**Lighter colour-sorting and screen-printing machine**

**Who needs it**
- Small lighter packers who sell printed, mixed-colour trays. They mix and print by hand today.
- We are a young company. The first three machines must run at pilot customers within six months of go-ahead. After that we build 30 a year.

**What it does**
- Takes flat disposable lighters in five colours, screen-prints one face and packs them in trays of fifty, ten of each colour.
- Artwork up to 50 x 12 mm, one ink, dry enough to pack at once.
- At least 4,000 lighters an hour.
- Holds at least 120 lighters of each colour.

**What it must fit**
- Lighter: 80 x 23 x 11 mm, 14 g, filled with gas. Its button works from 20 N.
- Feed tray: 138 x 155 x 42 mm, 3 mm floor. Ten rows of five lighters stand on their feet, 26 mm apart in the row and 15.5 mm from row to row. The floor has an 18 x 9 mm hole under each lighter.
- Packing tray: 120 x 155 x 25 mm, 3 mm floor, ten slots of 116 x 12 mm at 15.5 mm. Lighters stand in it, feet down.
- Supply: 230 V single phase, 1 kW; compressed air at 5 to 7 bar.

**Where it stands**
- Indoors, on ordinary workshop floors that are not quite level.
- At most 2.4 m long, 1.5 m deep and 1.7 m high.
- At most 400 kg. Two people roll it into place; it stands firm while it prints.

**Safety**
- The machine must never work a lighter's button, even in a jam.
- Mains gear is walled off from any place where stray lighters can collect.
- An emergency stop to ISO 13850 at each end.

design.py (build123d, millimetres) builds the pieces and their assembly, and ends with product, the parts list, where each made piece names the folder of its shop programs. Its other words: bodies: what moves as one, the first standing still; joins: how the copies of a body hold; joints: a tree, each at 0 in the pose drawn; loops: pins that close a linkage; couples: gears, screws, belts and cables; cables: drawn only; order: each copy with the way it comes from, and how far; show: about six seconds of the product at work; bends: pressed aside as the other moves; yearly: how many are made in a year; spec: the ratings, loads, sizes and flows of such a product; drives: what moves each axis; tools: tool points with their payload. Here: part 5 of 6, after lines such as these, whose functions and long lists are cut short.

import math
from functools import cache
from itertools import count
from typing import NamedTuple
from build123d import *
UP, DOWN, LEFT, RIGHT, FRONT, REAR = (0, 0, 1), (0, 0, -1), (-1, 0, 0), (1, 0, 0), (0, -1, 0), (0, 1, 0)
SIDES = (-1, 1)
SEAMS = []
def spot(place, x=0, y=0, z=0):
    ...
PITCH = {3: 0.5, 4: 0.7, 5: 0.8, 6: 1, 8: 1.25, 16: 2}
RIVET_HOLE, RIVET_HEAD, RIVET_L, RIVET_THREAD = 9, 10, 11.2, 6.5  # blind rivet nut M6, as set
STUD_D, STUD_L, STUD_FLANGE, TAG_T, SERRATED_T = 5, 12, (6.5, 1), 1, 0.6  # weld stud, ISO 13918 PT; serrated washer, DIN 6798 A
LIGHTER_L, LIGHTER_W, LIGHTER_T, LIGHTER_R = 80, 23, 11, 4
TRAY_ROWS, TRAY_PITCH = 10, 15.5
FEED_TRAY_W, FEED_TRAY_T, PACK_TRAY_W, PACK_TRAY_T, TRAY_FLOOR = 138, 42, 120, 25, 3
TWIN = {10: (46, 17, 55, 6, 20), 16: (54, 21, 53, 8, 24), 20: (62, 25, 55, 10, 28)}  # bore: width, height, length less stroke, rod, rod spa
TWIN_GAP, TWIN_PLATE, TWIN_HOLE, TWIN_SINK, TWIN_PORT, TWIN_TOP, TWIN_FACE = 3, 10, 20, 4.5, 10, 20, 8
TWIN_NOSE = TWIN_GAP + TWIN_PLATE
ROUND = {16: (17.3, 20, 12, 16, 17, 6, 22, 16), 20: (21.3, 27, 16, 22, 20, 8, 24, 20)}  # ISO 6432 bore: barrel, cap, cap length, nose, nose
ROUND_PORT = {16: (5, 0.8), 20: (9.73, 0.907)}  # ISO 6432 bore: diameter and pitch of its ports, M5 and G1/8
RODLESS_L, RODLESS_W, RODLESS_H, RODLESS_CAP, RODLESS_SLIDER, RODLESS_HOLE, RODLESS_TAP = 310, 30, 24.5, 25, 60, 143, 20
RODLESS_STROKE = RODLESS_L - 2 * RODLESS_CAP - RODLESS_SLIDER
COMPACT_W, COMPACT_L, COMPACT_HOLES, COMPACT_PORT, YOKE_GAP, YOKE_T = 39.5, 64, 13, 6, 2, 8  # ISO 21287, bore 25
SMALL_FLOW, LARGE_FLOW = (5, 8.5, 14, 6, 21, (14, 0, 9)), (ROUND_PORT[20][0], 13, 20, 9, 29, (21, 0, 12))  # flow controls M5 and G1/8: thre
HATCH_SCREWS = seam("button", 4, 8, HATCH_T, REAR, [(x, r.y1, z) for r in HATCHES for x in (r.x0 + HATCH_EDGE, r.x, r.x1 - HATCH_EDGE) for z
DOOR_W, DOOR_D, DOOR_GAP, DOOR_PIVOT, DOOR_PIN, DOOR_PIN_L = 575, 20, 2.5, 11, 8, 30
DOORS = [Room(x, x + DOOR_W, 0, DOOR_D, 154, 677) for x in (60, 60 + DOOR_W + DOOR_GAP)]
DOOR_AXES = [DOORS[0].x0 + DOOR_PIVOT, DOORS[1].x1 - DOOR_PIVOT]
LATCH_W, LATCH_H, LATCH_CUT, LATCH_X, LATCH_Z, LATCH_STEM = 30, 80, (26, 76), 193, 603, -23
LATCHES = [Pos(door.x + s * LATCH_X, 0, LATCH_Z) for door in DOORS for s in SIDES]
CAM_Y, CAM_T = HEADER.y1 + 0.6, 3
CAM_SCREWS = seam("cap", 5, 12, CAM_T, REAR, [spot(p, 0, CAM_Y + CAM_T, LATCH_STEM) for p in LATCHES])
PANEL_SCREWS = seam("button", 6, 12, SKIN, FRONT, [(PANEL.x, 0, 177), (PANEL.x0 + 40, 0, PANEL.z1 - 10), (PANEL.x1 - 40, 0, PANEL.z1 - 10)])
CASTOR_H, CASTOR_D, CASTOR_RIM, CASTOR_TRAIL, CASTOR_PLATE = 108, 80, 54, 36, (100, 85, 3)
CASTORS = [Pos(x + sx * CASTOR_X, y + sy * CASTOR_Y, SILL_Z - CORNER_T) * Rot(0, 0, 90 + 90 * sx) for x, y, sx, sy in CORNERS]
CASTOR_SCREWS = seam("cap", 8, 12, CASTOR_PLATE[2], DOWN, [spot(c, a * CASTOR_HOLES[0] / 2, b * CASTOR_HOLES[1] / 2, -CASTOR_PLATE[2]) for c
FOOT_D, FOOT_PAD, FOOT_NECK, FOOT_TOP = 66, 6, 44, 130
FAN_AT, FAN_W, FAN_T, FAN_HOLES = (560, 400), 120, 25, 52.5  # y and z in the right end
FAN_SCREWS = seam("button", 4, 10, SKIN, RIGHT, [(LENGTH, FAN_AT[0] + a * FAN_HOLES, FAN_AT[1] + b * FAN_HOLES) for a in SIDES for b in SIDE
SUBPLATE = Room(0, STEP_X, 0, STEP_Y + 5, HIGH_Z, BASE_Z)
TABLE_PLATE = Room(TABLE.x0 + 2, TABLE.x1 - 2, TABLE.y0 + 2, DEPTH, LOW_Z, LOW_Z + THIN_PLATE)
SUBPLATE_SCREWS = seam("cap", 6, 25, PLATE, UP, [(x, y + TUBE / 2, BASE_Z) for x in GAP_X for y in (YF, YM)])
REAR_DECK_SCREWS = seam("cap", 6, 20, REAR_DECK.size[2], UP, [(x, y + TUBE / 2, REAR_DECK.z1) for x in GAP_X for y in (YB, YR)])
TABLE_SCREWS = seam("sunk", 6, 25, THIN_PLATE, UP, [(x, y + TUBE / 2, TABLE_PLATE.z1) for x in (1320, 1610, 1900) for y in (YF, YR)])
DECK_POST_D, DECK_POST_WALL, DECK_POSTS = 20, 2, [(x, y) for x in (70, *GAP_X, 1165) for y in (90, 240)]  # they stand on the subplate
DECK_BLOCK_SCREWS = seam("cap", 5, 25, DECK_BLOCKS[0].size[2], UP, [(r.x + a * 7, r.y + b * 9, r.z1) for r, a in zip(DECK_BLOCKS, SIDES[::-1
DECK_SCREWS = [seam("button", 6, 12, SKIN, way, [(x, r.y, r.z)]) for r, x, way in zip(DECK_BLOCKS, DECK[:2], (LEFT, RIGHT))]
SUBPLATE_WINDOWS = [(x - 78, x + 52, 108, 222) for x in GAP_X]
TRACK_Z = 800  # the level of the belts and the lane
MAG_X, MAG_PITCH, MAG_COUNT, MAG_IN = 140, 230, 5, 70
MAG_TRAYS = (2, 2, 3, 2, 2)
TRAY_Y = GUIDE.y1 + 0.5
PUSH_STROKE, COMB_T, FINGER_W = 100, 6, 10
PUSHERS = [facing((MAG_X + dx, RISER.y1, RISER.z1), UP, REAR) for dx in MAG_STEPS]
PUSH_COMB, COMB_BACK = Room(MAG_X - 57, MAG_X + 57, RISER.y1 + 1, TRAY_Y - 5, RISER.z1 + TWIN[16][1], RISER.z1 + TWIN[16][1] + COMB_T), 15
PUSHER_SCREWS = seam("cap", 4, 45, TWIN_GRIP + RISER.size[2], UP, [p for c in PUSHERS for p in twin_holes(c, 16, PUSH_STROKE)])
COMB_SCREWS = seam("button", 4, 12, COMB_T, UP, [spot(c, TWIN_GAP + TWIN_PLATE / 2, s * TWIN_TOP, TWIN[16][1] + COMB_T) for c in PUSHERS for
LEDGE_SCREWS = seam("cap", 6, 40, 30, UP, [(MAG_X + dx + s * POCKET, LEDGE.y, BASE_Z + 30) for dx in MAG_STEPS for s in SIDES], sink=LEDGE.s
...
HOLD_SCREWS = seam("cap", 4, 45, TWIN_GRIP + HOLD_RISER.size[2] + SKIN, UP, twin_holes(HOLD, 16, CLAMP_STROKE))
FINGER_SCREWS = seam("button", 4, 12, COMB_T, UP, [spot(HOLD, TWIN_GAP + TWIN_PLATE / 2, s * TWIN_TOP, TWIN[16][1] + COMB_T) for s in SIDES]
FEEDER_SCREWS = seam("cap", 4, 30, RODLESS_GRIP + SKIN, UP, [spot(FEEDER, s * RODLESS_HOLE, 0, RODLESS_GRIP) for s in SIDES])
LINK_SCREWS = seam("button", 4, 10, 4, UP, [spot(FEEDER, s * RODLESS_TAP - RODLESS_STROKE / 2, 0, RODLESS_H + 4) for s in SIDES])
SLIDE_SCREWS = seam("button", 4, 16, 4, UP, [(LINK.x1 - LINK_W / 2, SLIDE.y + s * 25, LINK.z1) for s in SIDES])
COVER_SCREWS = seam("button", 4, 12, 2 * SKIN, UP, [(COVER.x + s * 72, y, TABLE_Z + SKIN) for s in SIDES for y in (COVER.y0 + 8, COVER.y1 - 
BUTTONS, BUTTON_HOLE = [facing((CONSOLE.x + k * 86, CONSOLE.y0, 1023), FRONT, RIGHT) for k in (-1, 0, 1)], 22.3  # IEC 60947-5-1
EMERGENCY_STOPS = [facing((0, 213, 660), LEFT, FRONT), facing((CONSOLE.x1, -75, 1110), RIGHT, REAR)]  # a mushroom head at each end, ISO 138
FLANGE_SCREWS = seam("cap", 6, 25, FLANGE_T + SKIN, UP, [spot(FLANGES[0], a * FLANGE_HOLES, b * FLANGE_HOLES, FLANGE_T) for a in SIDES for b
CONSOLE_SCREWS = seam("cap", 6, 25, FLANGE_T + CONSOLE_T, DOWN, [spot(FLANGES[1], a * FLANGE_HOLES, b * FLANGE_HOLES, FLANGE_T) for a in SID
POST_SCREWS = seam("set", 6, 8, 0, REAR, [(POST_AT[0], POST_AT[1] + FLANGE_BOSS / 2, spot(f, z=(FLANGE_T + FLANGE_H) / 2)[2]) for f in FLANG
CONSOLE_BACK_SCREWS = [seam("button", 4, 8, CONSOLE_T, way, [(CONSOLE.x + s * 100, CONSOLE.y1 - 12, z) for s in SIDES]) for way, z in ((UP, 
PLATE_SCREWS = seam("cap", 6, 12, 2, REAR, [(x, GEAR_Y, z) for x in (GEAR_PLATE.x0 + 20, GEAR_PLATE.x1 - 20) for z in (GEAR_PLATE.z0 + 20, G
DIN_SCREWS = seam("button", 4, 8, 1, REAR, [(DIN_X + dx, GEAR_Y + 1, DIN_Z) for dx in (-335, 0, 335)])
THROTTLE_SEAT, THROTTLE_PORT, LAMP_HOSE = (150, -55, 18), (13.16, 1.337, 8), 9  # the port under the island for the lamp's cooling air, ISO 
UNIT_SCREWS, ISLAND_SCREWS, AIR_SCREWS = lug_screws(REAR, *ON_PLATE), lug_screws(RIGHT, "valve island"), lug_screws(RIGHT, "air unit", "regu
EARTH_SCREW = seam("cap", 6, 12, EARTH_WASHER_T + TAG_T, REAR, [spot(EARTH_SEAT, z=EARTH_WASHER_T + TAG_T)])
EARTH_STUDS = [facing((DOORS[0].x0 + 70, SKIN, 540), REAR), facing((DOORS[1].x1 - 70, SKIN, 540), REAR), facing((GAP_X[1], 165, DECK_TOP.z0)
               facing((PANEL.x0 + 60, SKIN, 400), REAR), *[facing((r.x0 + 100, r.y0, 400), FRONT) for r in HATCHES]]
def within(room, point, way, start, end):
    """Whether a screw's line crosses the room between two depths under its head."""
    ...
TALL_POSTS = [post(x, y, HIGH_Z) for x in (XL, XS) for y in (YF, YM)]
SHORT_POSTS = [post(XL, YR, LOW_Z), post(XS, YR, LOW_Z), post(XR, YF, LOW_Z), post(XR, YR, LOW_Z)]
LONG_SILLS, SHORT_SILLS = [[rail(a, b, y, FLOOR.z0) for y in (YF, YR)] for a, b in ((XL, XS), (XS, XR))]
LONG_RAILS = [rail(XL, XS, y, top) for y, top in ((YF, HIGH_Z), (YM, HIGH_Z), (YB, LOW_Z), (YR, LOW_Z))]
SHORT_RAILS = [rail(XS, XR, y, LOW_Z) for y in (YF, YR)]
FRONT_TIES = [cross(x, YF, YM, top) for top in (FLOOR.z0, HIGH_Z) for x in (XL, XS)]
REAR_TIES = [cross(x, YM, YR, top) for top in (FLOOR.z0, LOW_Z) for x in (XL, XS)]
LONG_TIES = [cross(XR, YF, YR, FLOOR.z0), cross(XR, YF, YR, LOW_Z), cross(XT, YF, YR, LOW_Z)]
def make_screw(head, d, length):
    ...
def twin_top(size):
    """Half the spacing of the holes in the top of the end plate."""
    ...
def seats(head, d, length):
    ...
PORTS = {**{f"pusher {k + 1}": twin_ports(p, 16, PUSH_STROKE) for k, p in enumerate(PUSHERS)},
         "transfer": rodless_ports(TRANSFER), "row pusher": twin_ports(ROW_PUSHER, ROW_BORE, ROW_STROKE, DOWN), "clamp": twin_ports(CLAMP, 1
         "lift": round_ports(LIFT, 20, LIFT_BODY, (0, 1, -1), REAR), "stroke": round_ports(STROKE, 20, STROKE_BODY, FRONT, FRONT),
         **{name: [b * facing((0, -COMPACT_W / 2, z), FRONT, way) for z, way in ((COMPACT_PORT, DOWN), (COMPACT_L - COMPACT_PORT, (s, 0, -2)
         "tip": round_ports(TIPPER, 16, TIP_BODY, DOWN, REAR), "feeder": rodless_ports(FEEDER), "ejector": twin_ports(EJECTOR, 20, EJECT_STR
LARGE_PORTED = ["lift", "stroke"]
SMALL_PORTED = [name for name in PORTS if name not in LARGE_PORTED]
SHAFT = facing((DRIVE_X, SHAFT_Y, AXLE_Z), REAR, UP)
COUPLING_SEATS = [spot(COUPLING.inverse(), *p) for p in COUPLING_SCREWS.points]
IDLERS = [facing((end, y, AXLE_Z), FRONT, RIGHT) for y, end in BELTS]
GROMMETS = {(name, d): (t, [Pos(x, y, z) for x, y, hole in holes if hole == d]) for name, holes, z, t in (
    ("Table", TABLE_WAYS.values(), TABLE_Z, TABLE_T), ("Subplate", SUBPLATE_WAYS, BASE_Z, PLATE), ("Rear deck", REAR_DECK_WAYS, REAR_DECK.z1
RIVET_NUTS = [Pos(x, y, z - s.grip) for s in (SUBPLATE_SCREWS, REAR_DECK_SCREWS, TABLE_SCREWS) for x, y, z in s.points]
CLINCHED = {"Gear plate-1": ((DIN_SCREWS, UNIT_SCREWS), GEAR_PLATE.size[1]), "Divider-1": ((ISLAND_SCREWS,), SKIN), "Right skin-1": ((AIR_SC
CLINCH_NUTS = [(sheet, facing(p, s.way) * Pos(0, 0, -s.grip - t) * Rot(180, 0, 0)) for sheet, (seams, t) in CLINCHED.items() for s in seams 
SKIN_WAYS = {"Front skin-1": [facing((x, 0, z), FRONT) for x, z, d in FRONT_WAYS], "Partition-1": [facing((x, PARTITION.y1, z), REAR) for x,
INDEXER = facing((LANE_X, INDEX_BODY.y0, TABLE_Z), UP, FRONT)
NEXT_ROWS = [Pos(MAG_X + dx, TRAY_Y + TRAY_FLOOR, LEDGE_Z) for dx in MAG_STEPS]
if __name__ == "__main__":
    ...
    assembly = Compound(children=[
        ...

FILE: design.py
        *[place * make_screw("cap", 4, 25) for place in seats("cap", 4, 25)],  # Cap screw M4x25
        *[place * make_screw("cap", 4, 30) for place in seats("cap", 4, 30)],  # Cap screw M4x30
        *[place * make_screw("cap", 4, 45) for place in seats("cap", 4, 45)],  # Cap screw M4x45
        *[place * make_screw("cap", 5, 10) for place in seats("cap", 5, 10)],  # Cap screw M5x10
        *[place * make_screw("cap", 5, 12) for place in seats("cap", 5, 12)],  # Cap screw M5x12
        *[place * make_screw("cap", 5, 20) for place in seats("cap", 5, 20)],  # Cap screw M5x20
        *[place * make_screw("cap", 5, 25) for place in seats("cap", 5, 25)],  # Cap screw M5x25
        *[place * make_screw("cap", 5, 30) for place in seats("cap", 5, 30)],  # Cap screw M5x30
        *[place * make_screw("cap", 5, 45) for place in seats("cap", 5, 45)],  # Cap screw M5x45
        *[place * make_screw("cap", 5, 55) for place in seats("cap", 5, 55)],  # Cap screw M5x55
        *[place * make_screw("cap", 6, 12) for place in seats("cap", 6, 12)],  # Cap screw M6x12
        *[place * make_screw("cap", 6, 20) for place in seats("cap", 6, 20)],  # Cap screw M6x20
        *[place * make_screw("cap", 6, 25) for place in seats("cap", 6, 25)],  # Cap screw M6x25
        *[place * make_screw("cap", 6, 30) for place in seats("cap", 6, 30)],  # Cap screw M6x30
        *[place * make_screw("cap", 6, 40) for place in seats("cap", 6, 40)],  # Cap screw M6x40
        *[place * make_screw("cap", 8, 12) for place in seats("cap", 8, 12)],  # Cap screw M8x12
        *[place * make_screw("knob", 6, 30) for place in seats("knob", 6, 30)],  # Clamp knob M6x30
        *[place * make_screw("set", 5, 20) for place in seats("set", 5, 20)],  # Set screw M5x20
        *[place * make_screw("set", 6, 8) for place in seats("set", 6, 8)],  # Set screw M6x8
        *[place * make_screw("sunk", 4, 12) for place in seats("sunk", 4, 12)],  # Countersunk screw M4x12
        *[place * make_screw("sunk", 4, 16) for place in seats("sunk", 4, 16)],  # Countersunk screw M4x16
        *[place * make_screw("sunk", 4, 20) for place in seats("sunk", 4, 20)],  # Countersunk screw M4x20
        *[place * make_screw("sunk", 5, 25) for place in seats("sunk", 5, 25)],  # Countersunk screw M5x25
        *[place * make_screw("sunk", 6, 25) for place in seats("sunk", 6, 25)],  # Countersunk screw M6x25
    ])


# ================================================================ The product
SCREW_NAMES = {"cap": ("Cap screw", "ISO4762"), "button": ("Button screw", "ISO7380"), "sunk": ("Countersunk screw", "ISO10642"), "set": ("Set screw", "ISO4026"), "knob": ("Clamp knob", None)}
PAINT, STAINLESS, AMBER = "#cdd0c6 paint", "stainless steel", "#b5561c plastic"
COLOURS = {"Green": "#58d028 plastic", "Yellow": "#e4dc38 plastic", "Violet": "#8a2c9c plastic", "Pink": "#d060b0 plastic", "Blue": "#18b0dc plastic"}


def copies(name, number, first=1):
    return [f"{name}-{k}" for k in range(first, first + number)]


def screw_name(s):
    return f"{SCREW_NAMES[s.head][0]} M{s.d}x{s.length}"

def screws(*seams):
    """The copies that make up these seams."""
    before = lambda s: SEAMS[:next(k for k, other in enumerate(SEAMS) if other is s)]
    return [name for s in seams for name in copies(screw_name(s), len(s.points), 1 + sum(len(o.points) for o in before(s) if o[:3] == s[:3]))]


def fittings(*names):
    kinds = (("Flow control", SMALL_PORTED), ("Large flow control", LARGE_PORTED))
    return [c for name in names for piece, users in kinds if name in users for c in copies(piece, 2, 1 + 2 * users.index(name))]


def made(material, finish, *names, **more):
    return {name: {"folder": name.lower().replace(" ", "_").replace("-", "_"), "material": material, "finish": finish, **more} for name in names}


def bought(what, material, finish, grams, *threads, **more):
    return {"bought": what, "material": material, "finish": finish, "grams": grams, **({"threads": list(threads)} if threads else {}), **more}


def female(d, start, way, depth, pitch=None):
    return {"male": False, "d": d, "pitch": pitch or PITCH[d], "from": list(start), "to": [p - w * depth for p, w in zip(start, way)]}


def male(d, z0, z1, pitch=None):
    return {"male": True, "d": d, "pitch": pitch or PITCH[d], "from": [0, 0, z0], "to": [0, 0, z1]}


def twin_unit(body, rods, size, stroke, grams, extra="", hand=1):
    w, h, base = TWIN[size][:3]
    what = f"twin-rod air cylinder {size} x {stroke} with two reed switches{extra}"
    return {body: bought(what, "aluminium", "aluminium", grams, *[female(5, (x, hand * w / 2, h / 2), (0, hand, 0), 5) for x in (-TWIN_PORT, TWIN_PORT - base - stroke)]),
            rods: bought(what, "steel", "chrome", round(0.4 * grams), *[t for s in SIDES for t in (female(4, (TWIN_NOSE, s * TWIN_FACE, h / 2), RIGHT, 8), female(4, (TWIN_GAP + TWIN_PLATE / 2, s * twin_top(size), h), UP, 8))])}


def round_unit(body, rod, size, length, stroke, grams, extra="", by_nose=True):
    barrel, cap, cap_l, nose, nose_l, rod_d, reach, rod_thread = ROUND[size]
    port, pitch = ROUND_PORT[size]
    what = f"round air cylinder {size} x {stroke} with two reed switches{extra}"
    return {body: bought(what, "stainless steel 304 and aluminium", STAINLESS, grams, *[male(nose, 0, nose_l, 1.5)] * by_nose, *[female(port, (cap / 2, 0, z), RIGHT, 5, pitch) for z in (-cap_l / 2, cap_l / 2 - length)]),
            rod: bought(what, "stainless steel", "chrome", round(0.6 * grams), male(rod_d, reach, reach + rod_thread))}


def button_unit(name, what, colour, grams=3):
    return {f"{name} barrel": bought(what, "zinc", "chrome", 20, male(22, 0, -18, 1.5)), f"{name} cap": bought(what, "pc", colour, grams), f"{name} contacts": bought(what, "pa66", "black plastic", 25, female(22, (0, 0, 0), UP, 20, 1.5))}


RODLESS, COMPACT, INDEXER_UNIT = "guided rodless air cylinder 16 x 200 with two reed switches", "guided compact air cylinder 25 x 25 with two reed switches", "guided lead screw actuator 175 mm, NEMA 17 stepper 24 V 1.5 A, home switch"
SERVO_UNIT, RAIL_UNIT, LAMP_UNIT = "servo motor 230 V 400 W 3000 rpm with encoder and 5:1 planetary reducer", "profile rail miniature 15, 290 long, with two standard carriages of 4.61 kN", "UV LED curing head 365 nm, 48 V 150 W, air cooled, with thermal cut-out"
CASTOR, FOOT, LATCH, HMI = "swivel castor, top plate 100 x 85, 80 x 30 polyurethane on nylon, 120 kg", "levelling foot M16 x 85, base 66 with rubber pad, 800 kg", "flush cabinet latch 80 x 30 with detent", "touch panel 24 V 7 W, 8 inch, with panel clips"
CLEATED = "with a pinned joint, and welded cleats whose groups start within 0.3 of a tooth's centre"  # with the timed keyways, this puts the two belts in phase
PIECES = {
    **made("mild steel S235", PAINT, "Corner plate", "Tall post", "Short post", "Long sill", "Short sill", "Long rail", "Short rail", "Front tie", "Rear tie", "Long tie", "Header", "Pivot block", "Screw block"),
    **made("steel DC01", PAINT, "Floor", "Front skin", "Left skin", "Right skin", "Rear skin", "Step skin", "Riser skin", "Partition", "Divider", "Gear hatch", "Valve hatch", "Front panel", "Door", "Console shell", "Left console side", "Right console side", "Console back"),
    **made("galvanised steel DX51D", "zinc steel", "Gear plate"),
    **made("stainless steel 304", STAINLESS, "Deck top", "Deck skirt", "Deck post", "Deck rib", "Table top", "Table skirt", "Back plate", "Right guide", "Left guide", "Feed fence", "Print fence", "Transfer comb", "Comb gusset", "Drive guard", "Motor hood", "Motor sill", "Idler axle", "Pocket shell",
           "Flood bracket", "Flood blade", "Tray fence", "Tray stop", "Left chute channel", "Right chute channel", "Chute band", "Front chute foot", "Rear chute foot", "Slide link", "Feeder cover"),
    **made("stainless spring steel 301", STAINLESS, "Lane brake", flexible=True),
    **made("acrylic", "clear", "Lamp shield"),
    **made("stainless steel 304", "chrome", "Console post"),
    **made("steel C45", "blackened steel", "Drive shaft"),
    **made("aluminium 6061-T6", "aluminium", "Subplate", "Rear deck", "Table plate", "Cheek", "Ledge", "Riser", "Feed front side", "Feed rear side", "Print front side", "Print rear side", "Feed belt bed", "Print belt bed",
           "Motor mount", "Portal", "Trestle", "Hold-down", "Row stand", "Clamp stand", "Clamp jaw", "Lamp post", "Upright", "Lift post", "Top bar", "Beam", "Screen bar", "Screen frame", "Carriage", "Head plate", "Nose plate",
           "Squeegee holder", "Gantry left side", "Gantry right side", "Gantry top", "Cross plate", "Gantry foot", "Cylinder lug", "Pocket base", "Pocket lid", "Left tray bar", "Right tray bar", "Post flange",
           "Deck block", "Hold riser", "Hold finger"),
    **made("acetal (POM)", "white plastic", "Push comb", "Bridge", "Row comb"),
    **made("acetal (POM)", "black plastic", "Eject pad"),
    **made("phenolic laminate", AMBER, "Lane bed", "Drop guide", "Drop bar", "Index pad", "Tray slide"),
    **{screw_name(s): {"bought": f"{SCREW_NAMES[s.head][1]} M{s.d}x{s.length}"} for s in SEAMS if s is not KNOBS},
    screw_name(KNOBS): bought("star knob 25 with stud M6 x 30", "pa6 and steel", "black plastic", 14, male(6, 0, -KNOBS.length)),
    "Door pin": {"bought": "ISO2338 8x30"}, "Dowel": {"bought": "ISO2338 5x20"}, "Door washer": {"bought": "ISO7089 M8"}, "Foot nut": {"bought": "ISO4032 M16"}, "Foot washer": {"bought": "ISO7089 M16"}, "Console nut": {"bought": "ISO4032 M6"},
    "Diamond pin": bought("diamond locating pin, shank 5 m6 x 10, head 4.97 x 7 with lands of 1, hardened and ground", "steel", "steel", 2.2),
    "Rivet nut": bought("countersunk rivet nut M6 for walls of 1.5 to 3.5, drawn as set", "steel", "zinc steel", 3.4, female(6, (0, 0, RIVET_THREAD - RIVET_L), UP, RIVET_THREAD)), "Clinch nut": {"bought": "CLINCH M4"},
    "Earth stud": bought("weld stud M5 x 12", "stainless steel 304", STAINLESS, 2, male(STUD_D, STUD_FLANGE[1], STUD_L)), "Earth tag": bought("ring terminal M5 for 2.5 mm2", "copper", "tin", 0.6), "Earth nut": {"bought": "ISO4032 M5"},
    "Serrated washer M5": bought("serrated lock washer DIN 6798 A 5.3", "spring steel", "zinc steel", 0.25), "Serrated washer M6": bought("serrated lock washer DIN 6798 A 6.4", "spring steel", "zinc steel", 0.35),
    "Jaw pad": bought("self-adhesive polyurethane strip 4 x 9 x 70, 60 Shore A", "polyurethane rubber", "black rubber", 3), "Hold pad": bought("self-adhesive polyurethane strip 4 x 6 x 24, 60 Shore A", "polyurethane rubber", "black rubber", 0.7),
    "Rod nut": {"bought": "ISO4035 M8"}, "Rod eye nut": {"bought": "ISO4035 M6"}, "Nose nut": bought("lock nut M22 x 1.5", "steel", "zinc steel", 30, female(22, (0, 0, 8), UP, 8, 1.5)),
    "Drive bearing inner ring": {"bought": "BEARING 6903"}, "Drive bearing outer ring": {"bought": "BEARING 6903"}, "Idler bearing inner ring": {"bought": "BEARING 6001"}, "Idler bearing outer ring": {"bought": "BEARING 6001"},
    "Idler shim": bought("shim ring 12 x 17 x 0.5", "steel", "bright steel", 0.45), "Key": bought("parallel key DIN 6885 A 6 x 6 x 40", "steel", "bright steel", 11),
    "Latch housing": bought(LATCH, "zinc", STAINLESS, 90), "Latch spindle": bought(LATCH, "steel", "chrome", 26, female(5, (0, CAM_Y + CAM_T, 0), REAR, CAM_SCREWS.length + 3)),
    "Latch cam": bought("straight latch cam 68 x 16 x 3, square hole 8", "steel", "zinc steel", 24), "Earth lug": bought("ring terminal M6 for 2.5 mm2", "copper", "tin", 1),
    "Levelling foot": bought(FOOT, "steel", "chrome", 330, male(16, FOOT_NECK, FOOT_TOP)), "Foot pad": bought(FOOT, "rubber", "#f07818 rubber", 22),
    "Castor plate": bought(CASTOR, "steel", "zinc steel", 295), "Castor fork": bought(CASTOR, "steel", "zinc steel", 256), "Castor wheel": bought(CASTOR, "pa6", "light grey plastic", 65), "Castor tyre": bought(CASTOR, "polyurethane", "#8e1622 plastic", 90),
    **twin_unit("Pusher cylinder", "Pusher rods", 16, PUSH_STROKE, 340), **twin_unit("Row cylinder", "Row rods", ROW_BORE, ROW_STROKE, 280, ", works from 1 bar"),
    **twin_unit("Hold cylinder", "Hold rods", 16, CLAMP_STROKE, 160, ", ports on the right", -1),
    **twin_unit("Clamp cylinder", "Clamp rods", 16, CLAMP_STROKE, 160), **twin_unit("Ejector cylinder", "Ejector rods", 20, EJECT_STROKE, 620),
    **round_unit("Lift cylinder", "Lift rod", 20, LIFT_BODY, LIFT_STROKE, 160, ", through rod and stop collar"), **round_unit("Stroke cylinder", "Stroke rod", 20, STROKE_BODY, PRINT_STROKE, 204, ", cushioned"),
    **round_unit("Tip cylinder", "Tip rod", 16, TIP_BODY, TIP_STROKE, 80, ", hung by its eye", False),
    "Rodless cylinder": bought(RODLESS, "aluminium", "aluminium", 330, *[female(5, (s * RODLESS_HOLE, RODLESS_W / 2, 9), REAR, 5) for s in SIDES]),
    "Rodless slider": bought(RODLESS, "aluminium", "aluminium", 60, *[female(4, (s * RODLESS_TAP, 0, RODLESS_H), UP, 8) for s in SIDES]),
    "Blade cylinder": bought(COMPACT, "aluminium", "aluminium", 183, *[female(5, (s * COMPACT_HOLES, s * COMPACT_HOLES, 0), DOWN, 10) for s in SIDES], *[female(5, (0, -COMPACT_W / 2, z), FRONT, 5) for z in (COMPACT_PORT, COMPACT_L - COMPACT_PORT)]),
    "Blade yoke": bought(COMPACT, "aluminium and steel", "aluminium", 75, *[female(4, (*p, COMPACT_L + YOKE_GAP + YOKE_T), UP, YOKE_T) for s in SIDES for p in ((s * COMPACT_HOLES, 0), (0, s * COMPACT_HOLES))]),
    "Flow control": bought("one-way flow control, elbow, M5 for 4 mm hose", "brass and pbt", "nickel", 8, male(5, 0, -4)),
    "Large flow control": bought("one-way flow control, elbow, G1/8 for 4 mm hose", "brass and pbt", "nickel", 20, male(LARGE_FLOW[0], 0, -4, ROUND_PORT[20][1])),
    "Lamp throttle": bought("flow control with lock nut, swivel elbow, G1/4, set to 150 l/min", "brass and pbt", "nickel", 40, male(THROTTLE_PORT[0], 0, 1 - THROTTLE_PORT[2], THROTTLE_PORT[1])),
    "Rod eye": bought("rod end, female M6, bore 6", "steel", "zinc steel", 22, female(6, (0, 0, -ROD_EYE_L), DOWN, 14)),
    "Trunnion screw": bought("shoulder screw ISO 7379 10 x 30, M8, with locking patch", "steel", "blackened steel", 33, male(TRUNNION[2], 0, -TRUNNION[3])),
    "Crank screw": bought("shoulder screw 6 x 10, M5, with locking patch", "steel", "blackened steel", 6, male(5, 0, -9.5)), "Pivot screw": bought("shoulder screw 6 x 20, M5, with locking patch", "steel", "blackened steel", 8, male(5, 0, -9.5)),
    "Pivot sleeve": bought("spacer sleeve 6 x 10 x 7.8", "brass", "brass", 3), "Pocket bush": bought("flanged sintered bush 10 x 16 x 20", "sintered bronze", "bronze", 20),
    "Indexer": bought(INDEXER_UNIT, "aluminium", "aluminium", 1150, *[female(5, (x, 0, 0), DOWN, 9) for x in (-30, 30 - INDEX_BODY.size[1])]),
    "Indexer rods": bought(INDEXER_UNIT, "steel", "chrome", 300, *[female(4, (TWIN_NOSE, s * TWIN_FACE, INDEX_BODY.size[2] / 2), RIGHT, 8) for s in SIDES]),
    "Servo gear motor": bought(SERVO_UNIT, "aluminium and steel", "black paint", 2300, *[female(5, (a * REDUCER_HOLES, b * REDUCER_HOLES, 0), UP, 12) for a in SIDES for b in SIDES]),
    "Servo output": bought(SERVO_UNIT, "steel", "bright steel", 58),
    "Coupling": bought("clamping jaw coupling 30 x 35, bores 14, 25 N m", "aluminium", "aluminium", 50, *[female(4, (x, -0.5, z), REAR, 9) for x, y, z in COUPLING_SEATS]),
    "Drive pulley": bought("timing pulley T10, 25 teeth, 58.5 wide, bore 20, keyway timed to the centre of a tooth gap", "aluminium", "aluminium", 640, female(5, (0, -PITCH_R + 4, 0), FRONT, PITCH_R - 4 - SHAFT_D / 2)),
    "Idler pulley": bought("toothed idler T10, 25 teeth, 58.5 wide, for bearings 6001", "aluminium", "aluminium", 610),
    "Feed belt": bought(f"timing belt T10, 58.5 wide, 2760 long, {CLEATED}", "polyurethane rubber", "white plastic", 820),
    "Print belt": bought(f"timing belt T10, 58.5 wide, 3450 long, {CLEATED}", "polyurethane rubber", "white plastic", 1025),
    "Housed ball bush": bought("housed linear ball bush 20, long, block 54 x 96 x 41, 1400 N", "aluminium", "aluminium", 570, *[female(6, (a * BUSH_HOLES[0], b * BUSH_HOLES[1], 0), DOWN, 12) for a in SIDES for b in SIDES]),
    "Lift shaft": bought("linear shaft 20 h6 x 368, hardened and ground", "hardened shaft steel", "chrome", 905),
    "Profile rail": bought(RAIL_UNIT, "bearing steel", "ground steel", 308),
    "Rail runner": bought(RAIL_UNIT, "bearing steel", "ground steel", 59, *[female(3, (a * RUNNER_HOLES[0], b * RUNNER_HOLES[1], RAIL_H), UP, 4.5) for a in SIDES for b in SIDES]),
    "Screen mesh": bought("polyester screen mesh 120 threads a cm, with stencil emulsion", "polyester", "#2a86b8 plastic", 8, flexible=True),
    "Squeegee rubber": bought("squeegee strip 35 x 7 x 70, 75 Shore A", "polyurethane rubber", "#d8c424 rubber", 19),
    "Curing lamp": bought(LAMP_UNIT, "aluminium", "#d0913c paint", 1100, *[female(5, spot(LAMP.at.inverse(), *[p - w * s.grip for p, w in zip(point, s.way)]), s.way, 10) for s in LAMP_SCREWS for point in s.points]),
    "Lamp fitting": bought(LAMP_UNIT, "brass", "nickel", 30),
    "Sensor": bought("photoelectric sensor 24 V for clear plastics, side lens, M8 plug", "pbt", "#1e8fe0 plastic", 20), "Tray sensor": bought("photoelectric sensor 24 V, end lens, M8 plug", "pbt", "#1e8fe0 plastic", 20),
    "Touch panel": bought(HMI, "abs", "black plastic", 650), "Touch glass": bought(HMI, "glass", "#72777c plastic", 45),
    **button_unit("Reset", "push button 22 mm, momentary, yellow, 1 NO", "#e8a010 plastic"), **button_unit("Start", "push button 22 mm, momentary, green, 1 NO", "#0c8a50 plastic"),
    **button_unit("Stop", "push button 22 mm, momentary, red, 2 NC", "#b01424 plastic"), **button_unit("Emergency", "emergency stop for a 22 mm hole, red mushroom head 40, latching, twist to release, 2 NC", "#c01018 plastic", 20),
    "Emergency legend ring": bought("legend ring 60, yellow, self-adhesive", "pvc", "#e8dc18 plastic", 3),
    "Reset legend ring": bought("legend ring 50, yellow, self-adhesive", "pvc", "#e8dc18 plastic", 2), "Stop legend ring": bought("legend ring 50, red, self-adhesive", "pvc", "#c01828 plastic", 2),
    "Top-hat rail": bought("top-hat rail 35 x 7.5 x 700", "steel", "zinc steel", 230), "Terminals": bought("terminal strip for 35 mm rail, 30 ways with earth terminals, 24 A", "pa66", "grey plastic", 260),
    "PLC": bought("PLC 24 V, 48 inputs, 24 transistor outputs 0.5 A, two pulse outputs", "pc-abs", "dark grey plastic", 700), "Safety relay": bought("safety relay 24 V, two channels, manual reset", "pa66", "yellow plastic", 190),
    "Contactor": bought("contactor, 3 poles, 230 V 9 A, coil 24 V", "pa66", "grey plastic", 330), "Breaker": bought("circuit breaker with residual current trip, 2 poles, 230 V 10 A", "pa66", "white plastic", 220),
    "Stepper driver": bought("stepper driver 24 V 3 A", "aluminium", "black paint", 230), "Rail supply": bought("power supply for 35 mm rail, 230 V to 24 V, 150 W, 6.5 A", "aluminium", "aluminium", 600),
    "Lamp driver": bought("LED driver 230 V to 48 V 200 W, enable input", "aluminium", "aluminium", 700), "Servo drive": bought("servo drive 230 V 400 W, 2.8 A, 8.4 A peak, safe torque off", "pc-abs", "dark grey plastic", 900),
    "Mains filter": bought("mains filter 230 V 10 A", "steel", "zinc steel", 250),
    "Valve island": bought("valve island, 16 pilot-fed solenoid valves 5/2 in five pressure zones, 24 V 2.5 W, with a pilot check for the lift", "aluminium", "aluminium", 2700,
                           female(THROTTLE_PORT[0], THROTTLE_SEAT, FRONT, THROTTLE_PORT[2], THROTTLE_PORT[1])),
    "Air service unit": bought("air service unit G1/4: lockable shut-off, filter, regulator with gauge, pressure switch, 24 V soft-start and dump valve", "aluminium", "grey paint", 1150),
    "Regulator block": bought("manifold of four relieving precision regulators, 0.1 to 2 bar, with gauges and lockable knobs", "aluminium", "grey paint", 900),
    "Fan": bought("fan 120 x 25, 24 V 4 W", "pbt", "black plastic", 160, *[female(4, (a * FAN_HOLES, b * FAN_HOLES, 0), DOWN, FAN_T) for a in SIDES for b in SIDES]),
    "Isolator handle": bought("main switch 230 V 20 A, 2 poles", "pa66", "red plastic", 40, male(22, 0, -18, 1.5)), "Isolator contacts": bought("main switch 230 V 20 A, 2 poles", "pa66", "black plastic", 80, female(22, (0, 0, 0), UP, 20, 1.5)),
    "Mains gland": bought("cable gland M22 x 1.5 for 10 mm cord", "pa66", "grey plastic", 14, male(22, 0, -12, 1.5)),
    "Mains plug": bought("earthed mains plug 230 V 16 A on a three-core cord", "pvc", "black plastic", 55),
    **{f"{name} grommet {d}": bought(f"rubber grommet for a {d} mm hole in a wall of {t:g}", "rubber", "black rubber", round(d / 8)) for (name, d), (t, places) in GROMMETS.items()},
    "Skin grommet": bought("rubber grommet for a 24 mm hole", "rubber", "black rubber", 2),
    "Trunking": bought("cable trunking 45 x 55 with lid", "pvc", "grey plastic", 85), "Trunking lid": bought("cable trunking 45 x 55 with lid", "pvc", "light grey plastic", 25),
    "Tray crate": bought("stacking crate 400 x 300 x 300", "pp", "blue plastic", 1000), "Small tray crate": bought("stacking crate 300 x 200 x 300", "pp", "blue plastic", 650),
    "Opened feed tray": bought("feed tray with 20 lighters", "pp", "black plastic", 350, prop=True), "Full feed tray": bought("feed tray with 50 lighters", "pp", "black plastic", 770, prop=True),
    "Packing tray": bought("packing tray for 50 lighters", "ps", "black plastic", 40, prop=True),
    **{f"{name} feed row": bought(f"five disposable lighters, {name.lower()}, as they lie in a feed tray", "san", colour, 70, prop=True) for name, colour in COLOURS.items()},
    "Pink lighter row": bought("five disposable lighters, pink", "san", "#d060b0 plastic", 70, prop=True), "Violet lighter row": bought("five disposable lighters, violet", "san", "#8a2c9c plastic", 70, prop=True),
}

# ---------------------------------------------------------------- What moves
FULL_TRAYS = iter(copies("Full feed tray", sum(MAG_TRAYS) - MAG_COUNT))
STACKS = [[f"Opened feed tray-{k + 1}", *[next(FULL_TRAYS) for _ in range(n - 1)]] for k, n in enumerate(MAG_TRAYS)]
BODIES = {
    "frame": [],
    **{f"row {k + 1}": [f"{name} feed row-1"] for k, name in enumerate(COLOURS)}, **{f"stack {k + 1}": stack for k, stack in enumerate(STACKS)},
    **{f"pusher {k + 1}": [f"Pusher rods-{k + 1}", f"Push comb-{k + 1}", *screws(COMB_SCREWS)[2 * k:2 * k + 2]] for k in range(MAG_COUNT)},
    "conveyor": ["Drive shaft-1", "Servo output-1", "Coupling-1", *copies("Key", 2), *copies("Drive pulley", 2), *copies("Drive bearing inner ring", 2), *screws(PULLEY_SCREWS, COUPLING_SCREWS)],
    "feed idler": ["Idler pulley-1", *copies("Idler bearing outer ring", 2)], "print idler": ["Idler pulley-2", *copies("Idler bearing outer ring", 2, 3)],
    "transfer": ["Rodless slider-1", "Transfer comb-1", "Comb gusset-1", *screws(SWEEP_SCREWS)],
    "row pusher": ["Row rods-1", "Row comb-1", *screws(ROW_COMB_SCREWS)],
    "clamp": ["Clamp rods-1", "Clamp jaw-1", "Jaw pad-1", *screws(JAW_SCREWS)],
    "lift": ["Top bar-1", "Lift cylinder-1", *copies("Lift shaft", 2), "Beam-1", "Screen bar-1", "Screen frame-1", "Screen mesh-1", "Profile rail-1", "Nose plate-1", "Stroke cylinder-1", "Nose nut-1",
             *screws(COLUMN_SCREWS, BEAM_SCREWS, SCREEN_BAR_SCREWS, KNOBS, RAIL_SCREWS, NOSE_PLATE_SCREWS), *fittings("lift", "stroke")],
    "stroke": ["Carriage-1", *copies("Rail runner", 2), "Head plate-1", "Stroke rod-1", "Rod nut-2", *copies("Blade cylinder", 2), *screws(CARRIAGE_SCREWS, HEAD_PLATE_SCREWS, BLADE_SCREWS), *fittings("squeegee", "flood blade")],
    "squeegee": ["Blade yoke-1", "Squeegee holder-1", "Squeegee rubber-1", *screws(HOLDER_SCREWS, RUBBER_SCREWS)],
    "flood blade": ["Blade yoke-2", "Flood bracket-1", "Flood blade-1", *screws(BRACKET_SCREWS, FLOOD_SCREWS)],
    "pocket": ["Pocket base-1", "Pocket lid-1", "Crank screw-1", *copies("Trunnion screw", 2), *screws(LID_SCREWS)],
    "tip barrel": ["Tip cylinder-1", *fittings("tip")], "tip": ["Tip rod-1", "Rod eye-1", "Rod eye nut-1"],
    "feeder": ["Rodless slider-2", "Slide link-1", "Tray slide-1", *screws(LINK_SCREWS, SLIDE_SCREWS)],
    "hold": ["Hold rods-1", "Hold finger-1", "Hold pad-1", *screws(FINGER_SCREWS)],
    "indexer": ["Indexer rods-1", "Index pad-1", *screws(INDEX_PAD_SCREWS)],
    "ejector": ["Ejector rods-1", "Eject pad-1", *screws(EJECT_PAD_SCREWS)],
    **{f"door {k}": [f"Door-{k}", f"Earth stud-{k}", f"Serrated washer M5-{k}", f"Earth tag-{k}", f"Earth nut-{k}", *copies("Latch housing", 2, 2 * k - 1)] for k in (1, 2)}, **{f"latch {k}": [f"Latch spindle-{k}", f"Latch cam-{k}", screws(CAM_SCREWS)[k - 1]] for k in range(1, 5)},
    **{f"castor {k}": [f"Castor fork-{k}"] for k in range(1, 5)}, **{f"wheel {k}": [f"Castor wheel-{k}", f"Castor tyre-{k}"] for k in range(1, 5)},
    **{f"{name.lower()} button": [f"{name} cap-1"] for name in ("Reset", "Stop", "Start")}, **{f"emergency stop {k}": [f"Emergency cap-{k}"] for k in (1, 2)},
}


def joint(kind, name, at, axis, span=None, on="frame", **more):
    return {"name": name, "type": kind, "on": on, "moves": name, "at": list(at), "axis": list(axis), **({"range": list(span)} if span else {}), **more}


ROW_TRAVEL, ROW_PUSHED = FEED_FENCE.y0 - TRAY_Y - TRAY_FLOOR - LIGHTER_L, PUSH_COMB.y1 + PUSH_STROKE - TRAY_Y - TRAY_FLOOR

JOINTS = [
    *[joint("slide", f"pusher {k + 1}", spot(p), REAR, (0, PUSH_STROKE)) for k, p in enumerate(PUSHERS)],
    *[joint("slide", f"row {k + 1}", spot(p), REAR, (0, ROW_TRAVEL), lifts_off=True) for k, p in enumerate(NEXT_ROWS)],
    *[joint("slide", f"stack {k + 1}", spot(p), UP, (-TRAY_PITCH, 600), comes_out=True, after={f"row {k + 1}": ROW_TRAVEL}, holds_by=[STACKS[k][0], *BODIES[f"row {k + 1}"]]) for k, p in enumerate(NEXT_ROWS)],
    joint("hinge", "conveyor", spot(SHAFT), REAR), joint("hinge", "feed idler", spot(IDLERS[0]), REAR), joint("hinge", "print idler", spot(IDLERS[1]), REAR),
    joint("slide", "transfer", spot(TRANSFER), REAR, (0, RODLESS_STROKE)),
    joint("slide", "row pusher", spot(ROW_PUSHER), FRONT, (0, ROW_STROKE)),
    joint("slide", "clamp", spot(CLAMP), LEFT, (0, CLAMP_STROKE)),
    joint("slide", "lift", spot(LIFT), UP, (0, LIFT_STROKE)),
    joint("slide", "stroke", spot(STROKE), RIGHT, (0, PRINT_STROKE), "lift"),
    joint("slide", "squeegee", spot(BLADES[0]), DOWN, (0, BLADE_STROKE), "stroke"), joint("slide", "flood blade", spot(BLADES[1]), DOWN, (0, BLADE_STROKE), "stroke"),
    joint("hinge", "pocket", (LANE_X, TIP_Y, TRACK_Z), RIGHT), joint("hinge", "tip barrel", TIP_PIVOT, RIGHT), joint("slide", "tip", spot(TIPPER), TIP_WAY, (0, TIP_STROKE), "tip barrel"),
    joint("slide", "feeder", spot(FEEDER), LEFT, (0, RODLESS_STROKE)), joint("slide", "hold", spot(HOLD), REAR, (0, CLAMP_STROKE)),
    joint("slide", "indexer", spot(INDEXER), FRONT, (-INDEX_STROKE, 0)),
    joint("slide", "ejector", spot(EJECTOR), RIGHT, (0, EJECT_STROKE)),
    *[joint("hinge", f"door {k + 1}", (x, DOOR_PIVOT, DOORS[0].z0), way, (0, 90), after={f"latch {2 * k + 1}": 90, f"latch {2 * k + 2}": 90}) for k, (x, way) in enumerate(zip(DOOR_AXES, (DOWN, UP)))],
    *[joint("hinge", f"latch {k + 1}", spot(p, z=LATCH_STEM), (FRONT, REAR)[1 - k % 2], (0, 90), f"door {k // 2 + 1}", holds_by=[f"Latch housing-{k + 1}", f"Latch spindle-{k + 1}"]) for k, p in enumerate(LATCHES)],
    *[joint("hinge", f"castor {k + 1}", spot(p), UP) for k, p in enumerate(CASTORS)],
    *[joint("hinge", f"wheel {k + 1}", spot(p, -CASTOR_TRAIL, 0, CASTOR_D / 2 - CASTOR_H), REAR, on=f"castor {k + 1}") for k, p in enumerate(CASTORS)],
    *[joint("slide", f"{name.lower()} button", spot(p), REAR, (0, 4), holds_by=[f"{name} barrel-1", f"{name} cap-1"]) for name, p in zip(("Reset", "Stop", "Start"), BUTTONS)],
    *[joint("slide", f"emergency stop {k}", spot(p), way, (0, 4), holds_by=[f"Emergency barrel-{k}", f"Emergency cap-{k}"]) for k, p, way in zip((1, 2), EMERGENCY_STOPS, (RIGHT, LEFT))],
]
AIR_BAR, SUPPLY_BAR = 5, 7
# The four regulated zones, in bar. A lighter's button works at 20 N or more.
FEED_BAR = 1.5  # magazine pushers 60 N and transfer 30 N: at most 12 N a lighter when five share it, but one jammed lighter could take it all; harmless to a finger
ROW_BAR = 1  # row pusher 16 N, even on a single blocked column; the lane and its brake take 5 N
GRIP_BAR = 1  # clamp and hold 40 N, ejector 63 N
BLADE_BAR = 1.6  # squeegee and flood blade 79 N


def air_drive(name, fixed, moving, size, speed, pistons=1, bar=None):
    """bar: the pressure of its regulated zone. The others are rated at the line's pressure, and peak at what the supply may reach."""
    force = pistons * math.pi * size ** 2 / 40
    return {"joint": name, "by": [fixed, moving], "rated": round(force * (bar or AIR_BAR)), "peak": round(force * (bar or SUPPLY_BAR)), "speed": speed, "brake": name == "lift"}  # the lift's "brake" is a pilot check valve


# Lift, stroke and tip work on the rod side of their pistons. The flow controls set the speeds.
DRIVES = [
    *[air_drive(f"pusher {k}", f"Pusher cylinder-{k}", f"Pusher rods-{k}", 16, 300, 2, FEED_BAR) for k in range(1, MAG_COUNT + 1)],
    {"joint": "conveyor", "by": ["Servo gear motor-1", "Servo output-1"], "rated": 6, "peak": 18, "speed": 576, "brake": False},
    air_drive("transfer", "Rodless cylinder-1", "Rodless slider-1", 16, 400, 1, FEED_BAR), air_drive("row pusher", "Row cylinder-1", "Row rods-1", ROW_BORE, 120, 2, ROW_BAR),
    air_drive("clamp", "Clamp cylinder-1", "Clamp rods-1", 16, 100, 2, GRIP_BAR), air_drive("hold", "Hold cylinder-1", "Hold rods-1", 16, 100, 2, GRIP_BAR),
    air_drive("lift", "Lift rod-1", "Lift cylinder-1", math.sqrt(20 ** 2 - 8 ** 2), 200), air_drive("stroke", "Stroke cylinder-1", "Stroke rod-1", math.sqrt(20 ** 2 - 8 ** 2), 300),
    air_drive("squeegee", "Blade cylinder-1", "Blade yoke-1", 25, 250, 1, BLADE_BAR), air_drive("flood blade", "Blade cylinder-2", "Blade yoke-2", 25, 250, 1, BLADE_BAR),
    air_drive("tip", "Tip cylinder-1", "Tip rod-1", math.sqrt(16 ** 2 - 6 ** 2), 300), air_drive("feeder", "Rodless cylinder-2", "Rodless slider-2", 16, 300), air_drive("ejector", "Ejector cylinder-1", "Ejector rods-1", 20, 200, 2, GRIP_BAR),
    {"joint": "indexer", "by": ["Indexer-1", "Indexer rods-1"], "rated": 120, "peak": 160, "speed": 150, "brake": False},
]


# ---------------------------------------------------------------- Joins
def joined(how, one, *others):
    return [[one, other, how] for other in others]


def paired(how, first, second):
    return [[a, b, how] for a, b in zip(first, second)]


def touching(a, b):
    overlaps = sorted(min(a[2 * k + 1], b[2 * k + 1]) - max(a[2 * k], b[2 * k]) for k in range(3))
    return abs(overlaps[0]) < 0.01 and overlaps[1] > 1


TUBES = {name: room for piece, rooms in (("Tall post", TALL_POSTS), ("Short post", SHORT_POSTS), ("Long sill", LONG_SILLS), ("Short sill", SHORT_SILLS), ("Long rail", LONG_RAILS), ("Short rail", SHORT_RAILS),
                                         ("Front tie", FRONT_TIES), ("Rear tie", REAR_TIES), ("Long tie", LONG_TIES)) for name, room in zip(copies(piece, len(rooms)), rooms)}
TABLE_GROMMETS, SUBPLATE_GROMMETS, REAR_GROMMETS = [[c for (name, d), (t, places) in GROMMETS.items() if name == plate for c in copies(f"{name} grommet {d}", len(places))] for plate in ("Table", "Subplate", "Rear deck")]
WALLS = [wall for wall, places in SKIN_WAYS.items() for place in places]
SKIN_GROMMETS = {wall: [f"Skin grommet-{k}" for k, name in enumerate(WALLS, 1) if name == wall] for wall in SKIN_WAYS}
NUTS = {sheet: [f"Clinch nut-{k}" for k, (name, place) in enumerate(CLINCH_NUTS, 1) if name == sheet] for sheet in CLINCHED}
TABLE_DOWELS, SUBPLATE_DOWELS = [[f"{name}-{k}" for name in ("Dowel", "Diamond pin") for k, pair in enumerate(PIN_PAIRS, 1) if pair[2] == plate] for plate in (TABLE_PLATE, SUBPLATE)]
RAIL_UNITS = ("Terminals-1", "PLC-1", "Safety relay-1", "Contactor-1", "Breaker-1", "Rail supply-1")
JOINS = [
    # MIG fillets on the frame, stitch welds on the skins
    *[[a, b, "weld"] for a in TUBES for b in TUBES if a < b and touching(TUBES[a], TUBES[b])],
    *paired("weld", copies("Corner plate", 4), ("Tall post-1", "Short post-1", "Short post-3", "Short post-4")),
    *joined("weld", "Floor-1", *copies("Long sill", 2), *copies("Short sill", 2)), *joined("weld", "Header-1", "Long rail-1"),
    *paired("weld", copies("Pivot block", 4), ("Long sill-1", "Long rail-1", "Tall post-3", "Tall post-3")),
    *paired("weld", copies("Screw block", 3), ("Short sill-1", "Short rail-1", "Short rail-1")), *joined("weld", "Rear skin-1", "Long rail-4", "Short rail-2"),
    *joined("weld", "Partition-1", *copies("Screw block", 5, 4), "Long rail-3", "Floor-1", "Left skin-1"), *joined("weld", "Divider-1", "Tall post-3", "Tall post-4", "Partition-1"),
    *joined("weld", "Left skin-1", "Tall post-1", "Short post-1"), *joined("weld", "Right skin-1", "Short post-3", "Short post-4"),
    *joined("weld", "Step skin-1", "Tall post-3", "Tall post-4"), *joined("weld", "Riser skin-1", "Long rail-2"), *joined("weld", "Front skin-1", "Left skin-1", "Right skin-1", "Step skin-1", *copies("Pivot block", 4)),
    # TIG on stainless and on the console
    *joined("weld", "Deck top-1", "Deck skirt-1", "Deck rib-1", *copies("Deck post", len(DECK_POSTS))), *joined("weld", "Table top-1", "Table skirt-1"), *joined("weld", "Console shell-1", "Left console side-1", "Right console side-1"),
    *[j for channel in ("Left chute channel-1", "Right chute channel-1") for j in joined("weld", channel, "Chute band-1", "Front chute foot-1", "Rear chute foot-1")],
    ["Transfer comb-1", "Comb gusset-1", "weld"], *paired("weld", ("Door-1", "Door-2", "Deck top-1", "Table top-1", "Front panel-1", "Gear hatch-1", "Valve hatch-1"), copies("Earth stud", len(EARTH_STUDS))),
    # nuts in tube and sheet, pins and bearings
    *[[nut, tube, "crimp"] for nut, place in zip(copies("Rivet nut", len(RIVET_NUTS)), RIVET_NUTS) for tube, room in TUBES.items() if within(room, spot(place), UP, 0, 1)],
    *[j for sheet, nuts in NUTS.items() for j in joined("press", sheet, *nuts)],
    *paired("press", copies("Door pin", 4), copies("Pivot block", 4)), *paired("snap", copies("Latch housing", 4), ("Door-1", "Door-1", "Door-2", "Door-2")),
    *joined("press", "Drive shaft-1", *copies("Drive bearing inner ring", 2), *copies("Key", 2)), *paired("press", copies("Drive bearing outer ring", 2), ("Feed front side-1", "Print rear side-1")),
    *[j for k in (1, 2) for j in joined("press", f"Idler pulley-{k}", *copies("Idler bearing outer ring", 2, 2 * k - 1)) + joined("press", f"Idler axle-{k}", *copies("Idler bearing inner ring", 2, 2 * k - 1))],
    *joined("clamp", "Coupling-1", "Drive shaft-1", "Servo output-1"), *paired("press", copies("Pocket bush", 2), ("Gantry left side-1", "Gantry right side-1")),
    *joined("glue", "Clamp jaw-1", "Jaw pad-1"), *joined("glue", "Hold finger-1", "Hold pad-1"), *paired("glue", ("Left skin-1", "Right console side-1"), copies("Emergency legend ring", 2)),
    *joined("glue", "Screen frame-1", "Screen mesh-1"), *joined("glue", "Console shell-1", "Reset legend ring-1", "Stop legend ring-1"), *joined("snap", "Console shell-1", "Touch panel-1"), *joined("glue", "Touch panel-1", "Touch glass-1"),
    *joined("snap", "Top-hat rail-1", *RAIL_UNITS),
    *joined("snap", "Table plate-1", *TABLE_GROMMETS), *joined("snap", "Subplate-1", *SUBPLATE_GROMMETS), *joined("snap", "Rear deck-1", *REAR_GROMMETS),
    *[j for wall, rings in SKIN_GROMMETS.items() for j in joined("snap", wall, *rings)], *joined("press", "Table plate-1", *TABLE_DOWELS), *joined("press", "Subplate-1", *SUBPLATE_DOWELS),
    *joined("rests", "Floor-1", *copies("Tray crate", 2), "Small tray crate-1"), *[j for stack in STACKS for j in paired("rests", stack[1:], stack)],
    ["Pink feed row-2", "Print belt-1", "rests"], *[[c, "Lane bed-1", "rests"] for c in copies("Pink lighter row", 6)],
    *joined("rests", "Packing tray-1", "Table top-1"), *[[c, "Packing tray-1", "rests"] for c in copies("Violet lighter row", TRAY_ROWS)],
]


# ---------------------------------------------------------------- Order of assembly
def put(names, way=UP, travel=900, **more):
    return [{"put": [names] if isinstance(names, str) else list(names), "from": list(way), "travel": travel, **more}]


def each(names, way=UP, travel=900):
    return [step for name in names for step in put(name, way, travel)]


def bring(names, *moves):
    return [{"put": [names] if isinstance(names, str) else list(names), "path": [list(move) for move in moves]}]


def drive(*seams):
    return [step for s in seams for step in put(screws(s), s.way, s.length + 15)]


def drive_inside(*seams):
    """From inside the cabinet, through its open front."""
    return [step for s in seams for step in bring(screws(s), (0, 0, 525 - s.points[0][2]), (0, -1000, 0))]


def by_a_window(name, at, *moves):
    """From behind the shut doors, up through the nearest window of the subplate."""
    x, y = [at[k] + sum(move[k] for move in moves) for k in (0, 1)]
    x0, x1, y0, y1 = min(SUBPLATE_WINDOWS, key=lambda window: abs(window[0] - x))
    return bring(name, *moves, ((x0 + x1) / 2 - x, (y0 + y1) / 2 - y, 0), (0, 0, 1100))


def group(name, *steps):
    return [{"group": name, "steps": [step for some in steps for step in some]}]


def pipe(*names):
    """Flow controls, screwed into their ports."""
    return [step for name in names for step in put(fittings(name), tuple(Plane(PORTS[name][0]).z_dir), 20)]


def unit(*names):
    return put(names, UP, 300)


def earth(k):
    return [step for name in ("Earth stud", "Serrated washer M5", "Earth tag", "Earth nut") for step in put(f"{name}-{k}", tuple(Plane(EARTH_STUDS[k - 1]).z_dir), 30)]


def idler(k):
    inner, outer, shims = [copies(name, 2, 2 * k - 1) for name in ("Idler bearing inner ring", "Idler bearing outer ring", "Idler shim")]
    return group(f"idler {k}", unit(f"Idler pulley-{k}"), put([inner[0], outer[0]], FRONT, 40), put([inner[1], outer[1]], REAR, 40), put(f"Idler axle-{k}", FRONT, 100), put(shims[0], FRONT, 30), put(shims[1], REAR, 30))


def magazine(k):
    part = lambda s, n: put(screws(s)[n * k:n * k + n], s.way, s.length + 15)
    return [*group(f"left cheek {k + 1}", unit(f"Cheek-{2 * k + 1}"), put(f"Left guide-{k + 1}", RIGHT, 50), part(GUIDE_SCREWS[0], 3)),
            *group(f"right cheek {k + 1}", unit(f"Cheek-{2 * k + 2}"), put(f"Right guide-{k + 1}", LEFT, 50), part(GUIDE_SCREWS[1], 3), put(f"Sensor-{k + 1}", RIGHT, 40), part(MAG_SENSOR_SCREWS, 2)),
            *group(f"magazine {k + 1}", unit(f"Ledge-{k + 1}"), put(f"@left cheek {k + 1}", LEFT, 60), part(CHEEK_SCREWS[0], 2), put(f"@right cheek {k + 1}", RIGHT, 60), part(CHEEK_SCREWS[1], 2), put(f"Back plate-{k + 1}", REAR, 40), part(BACK_SCREWS, 6))]


def button(name, k=1, way=FRONT):
    return [*put([f"{name} barrel-{k}", f"{name} cap-{k}"], way, 40), *put(f"{name} contacts-{k}", [-v for v in way], 120)]


ORDER = [
    # frame and skins
    *put(copies("Corner plate", 4)), *put(copies("Tall post", 4) + copies("Short post", 4)), *put(copies("Long sill", 2) + copies("Short sill", 2)),
    *put([*copies("Front tie", 2), *copies("Rear tie", 2), "Long tie-1"]), *put("Floor-1"),
    *group("partition", unit("Partition-1"), put(copies("Screw block", 5, 4), REAR, 60)), *put("@partition"), *group("divider", unit("Divider-1"), put(NUTS["Divider-1"], LEFT, 20)), *put("@divider"), *put([*copies("Rear tie", 2, 3), "Long tie-2"]),
    *put(copies("Long rail", 4) + copies("Short rail", 2)), *put([*copies("Front tie", 2, 3), "Long tie-3"]), *put("Header-1", FRONT, 60), *put(copies("Pivot block", 4) + copies("Screw block", 3), FRONT, 60),
    *group("rear wall", unit("Rear skin-1"), put(NUTS["Rear skin-1"], FRONT, 20)), *group("right wall", unit("Right skin-1"), put(NUTS["Right skin-1"], LEFT, 20)),
    *put("Riser skin-1"), *put("Step skin-1"), *put("Left skin-1", LEFT, 60), *put("@right wall", RIGHT, 60),
    *put("@rear wall", REAR, 100), *put("Front skin-1", FRONT, 60),
    *[step for k in range(1, 5) for step in put([f"Castor plate-{k}", f"Castor fork-{k}", f"Castor wheel-{k}", f"Castor tyre-{k}"], DOWN, 120)], *drive(CASTOR_SCREWS),
    *[step for k in range(1, 5) for step in group(f"foot {k}", unit(f"Levelling foot-{k}", f"Foot pad-{k}"), put(f"Foot nut-{k}", UP, 60), put(f"Foot washer-{k}", UP, 60)) + put(f"@foot {k}", DOWN, 150)],
    # controls and air
    *group("gear", unit("Gear plate-1"), put(NUTS["Gear plate-1"], FRONT, 20), put("Top-hat rail-1", REAR, 40), drive(DIN_SCREWS), put(RAIL_UNITS, REAR, 40),
           put(("Stepper driver-1", "Lamp driver-1", "Servo drive-1", "Mains filter-1"), REAR, 200), drive(UNIT_SCREWS)),
    *put("@gear", REAR, 600), *put("Serrated washer M6-1", REAR, 30), *put("Earth lug-1", REAR, 30), *drive(PLATE_SCREWS, EARTH_SCREW), *put("Fan-1", LEFT, 60), *drive(FAN_SCREWS),
    *put(("Valve island-1", "Air service unit-1", "Regulator block-1"), RIGHT, 100), *bring(screws(ISLAND_SCREWS), (100, 0, 0), (0, 0, 900)), *drive(AIR_SCREWS), *bring("Lamp throttle-1", (0, 0, -20), (100, 0, 0), (0, 700, 0)),
    *put(("Isolator handle-1", "Mains gland-1"), RIGHT, 40), *put(("Isolator contacts-1", "Nose nut-2"), LEFT, 40), *put("Mains plug-1", REAR, 100),
    *put("Emergency legend ring-1", LEFT, 20), *button("Emergency", 1, LEFT),
    *[step for rings, way in zip(SKIN_GROMMETS.values(), (FRONT, REAR, RIGHT)) for step in put(rings, way, 20)],
    # table
    *put(copies("Rivet nut", len(RIVET_NUTS)), UP, 30), *put("Table plate-1"), *drive(TABLE_SCREWS),
    *group("table", unit("Table top-1"), put("Table skirt-1", DOWN, 60), earth(4)), *put("@table"), *put(TABLE_GROMMETS + TABLE_DOWELS, UP, 30),
    # conveyors, built on the rear deck at the bench; shim foils under that deck bring the belts 1 below the ledges
    *idler(1), *idler(2),
    *group("motor", unit("Servo gear motor-1", "Servo output-1"), put("Coupling-1", FRONT, 60), put(screws(COUPLING_SCREWS)[0], UP, 30), put("Motor mount-1", FRONT, 80), drive(REDUCER_SCREWS)),
    *group("conveyors", unit("Print rear side-1"), put(("Drive bearing inner ring-2", "Drive bearing outer ring-2"), FRONT, 30), put("Drive shaft-1", FRONT, 60), put("Key-2", UP, 60), put("Drive pulley-2", FRONT, 300), put(screws(PULLEY_SCREWS)[1], DOWN, 40),
           put("Print belt bed-1", FRONT, 100), put("Print fence-1", REAR, 40), drive(PRINT_REAR_SCREWS), put("Sensor-6", REAR, 40), drive(HOME_SENSOR_SCREWS), put("@idler 2", FRONT, 120), put("Print belt-1", FRONT, 300),
           put("Print front side-1", FRONT, 300), drive(PRINT_FRONT_SCREWS),
           group("feed side", unit("Feed rear side-1"), put("Feed belt bed-1", FRONT, 100), put("Feed fence-1", REAR, 40), drive(FEED_REAR_SCREWS)), put("@feed side", FRONT, 200),
           put("Key-1", UP, 60), put("Drive pulley-1", FRONT, 100), put(screws(PULLEY_SCREWS)[0], DOWN, 40), put("@idler 1", FRONT, 120), put("Feed belt-1", FRONT, 100),
           put(("Drive bearing inner ring-1", "Drive bearing outer ring-1"), FRONT, 30), put("Feed front side-1", FRONT, 60), drive(FEED_FRONT_SCREWS, TAKE_UP_SCREWS), put("Bridge-1", UP, 60), drive(BRIDGE_SCREWS)),
    *group("rear deck", unit("Rear deck-1"), put(REAR_GROMMETS, UP, 30), put("Motor sill-1", UP, 60), drive(SILL_SCREWS), put("@conveyors", UP, 300), put("Portal-1", UP, 300), drive(LEG_SCREWS, PORTAL_SCREWS), put("Drive guard-1", LEFT, 120), drive(GUARD_SCREWS)),
    *put(("Trunking-1",)), *drive(TRUNKING_SCREWS), *put("Trunking lid-1"), *put("@rear deck"), *drive(REAR_DECK_SCREWS), *drive_inside(END_LEG_SCREWS),
    *put("@motor", REAR, 100), *drive(MOUNT_SCREWS), *put(screws(COUPLING_SCREWS)[1], UP, 60),
    *put("Subplate-1"), *drive(SUBPLATE_SCREWS), *put(SUBPLATE_GROMMETS + SUBPLATE_DOWELS, UP, 30), *put(copies("Deck block", 2)), *drive(DECK_BLOCK_SCREWS),
    # magazines
    *put(copies("Riser", MAG_COUNT)), *[step for k in range(1, MAG_COUNT + 1) for step in put((f"Pusher cylinder-{k}", f"Pusher rods-{k}"))], *drive(PUSHER_SCREWS),
    *pipe(*list(PORTS)[:MAG_COUNT]), *put(copies("Push comb", MAG_COUNT)), *drive(COMB_SCREWS),
    *[step for k in range(MAG_COUNT) for step in magazine(k) + put(f"@magazine {k + 1}")], *drive(LEDGE_SCREWS),
    *put(("Rodless cylinder-1", "Rodless slider-1"), RIGHT, 60), *drive(TRANSFER_SCREWS), *pipe("transfer"),
    *group("comb", unit("Transfer comb-1"), put("Comb gusset-1", REAR, 100)), *bring("@comb", (1, 0, 0), (0, 0, 600)), *drive(SWEEP_SCREWS),
    # lane
    *put(("Indexer-1", "Indexer rods-1")), *drive_inside(INDEXER_SCREWS), *put("Index pad-1"), *drive(INDEX_PAD_SCREWS),
    *put(("Left tray bar-1", "Right tray bar-1")), *put(copies("Tray fence", 2)), *drive(FENCE_SCREWS, BAR_SCREWS),
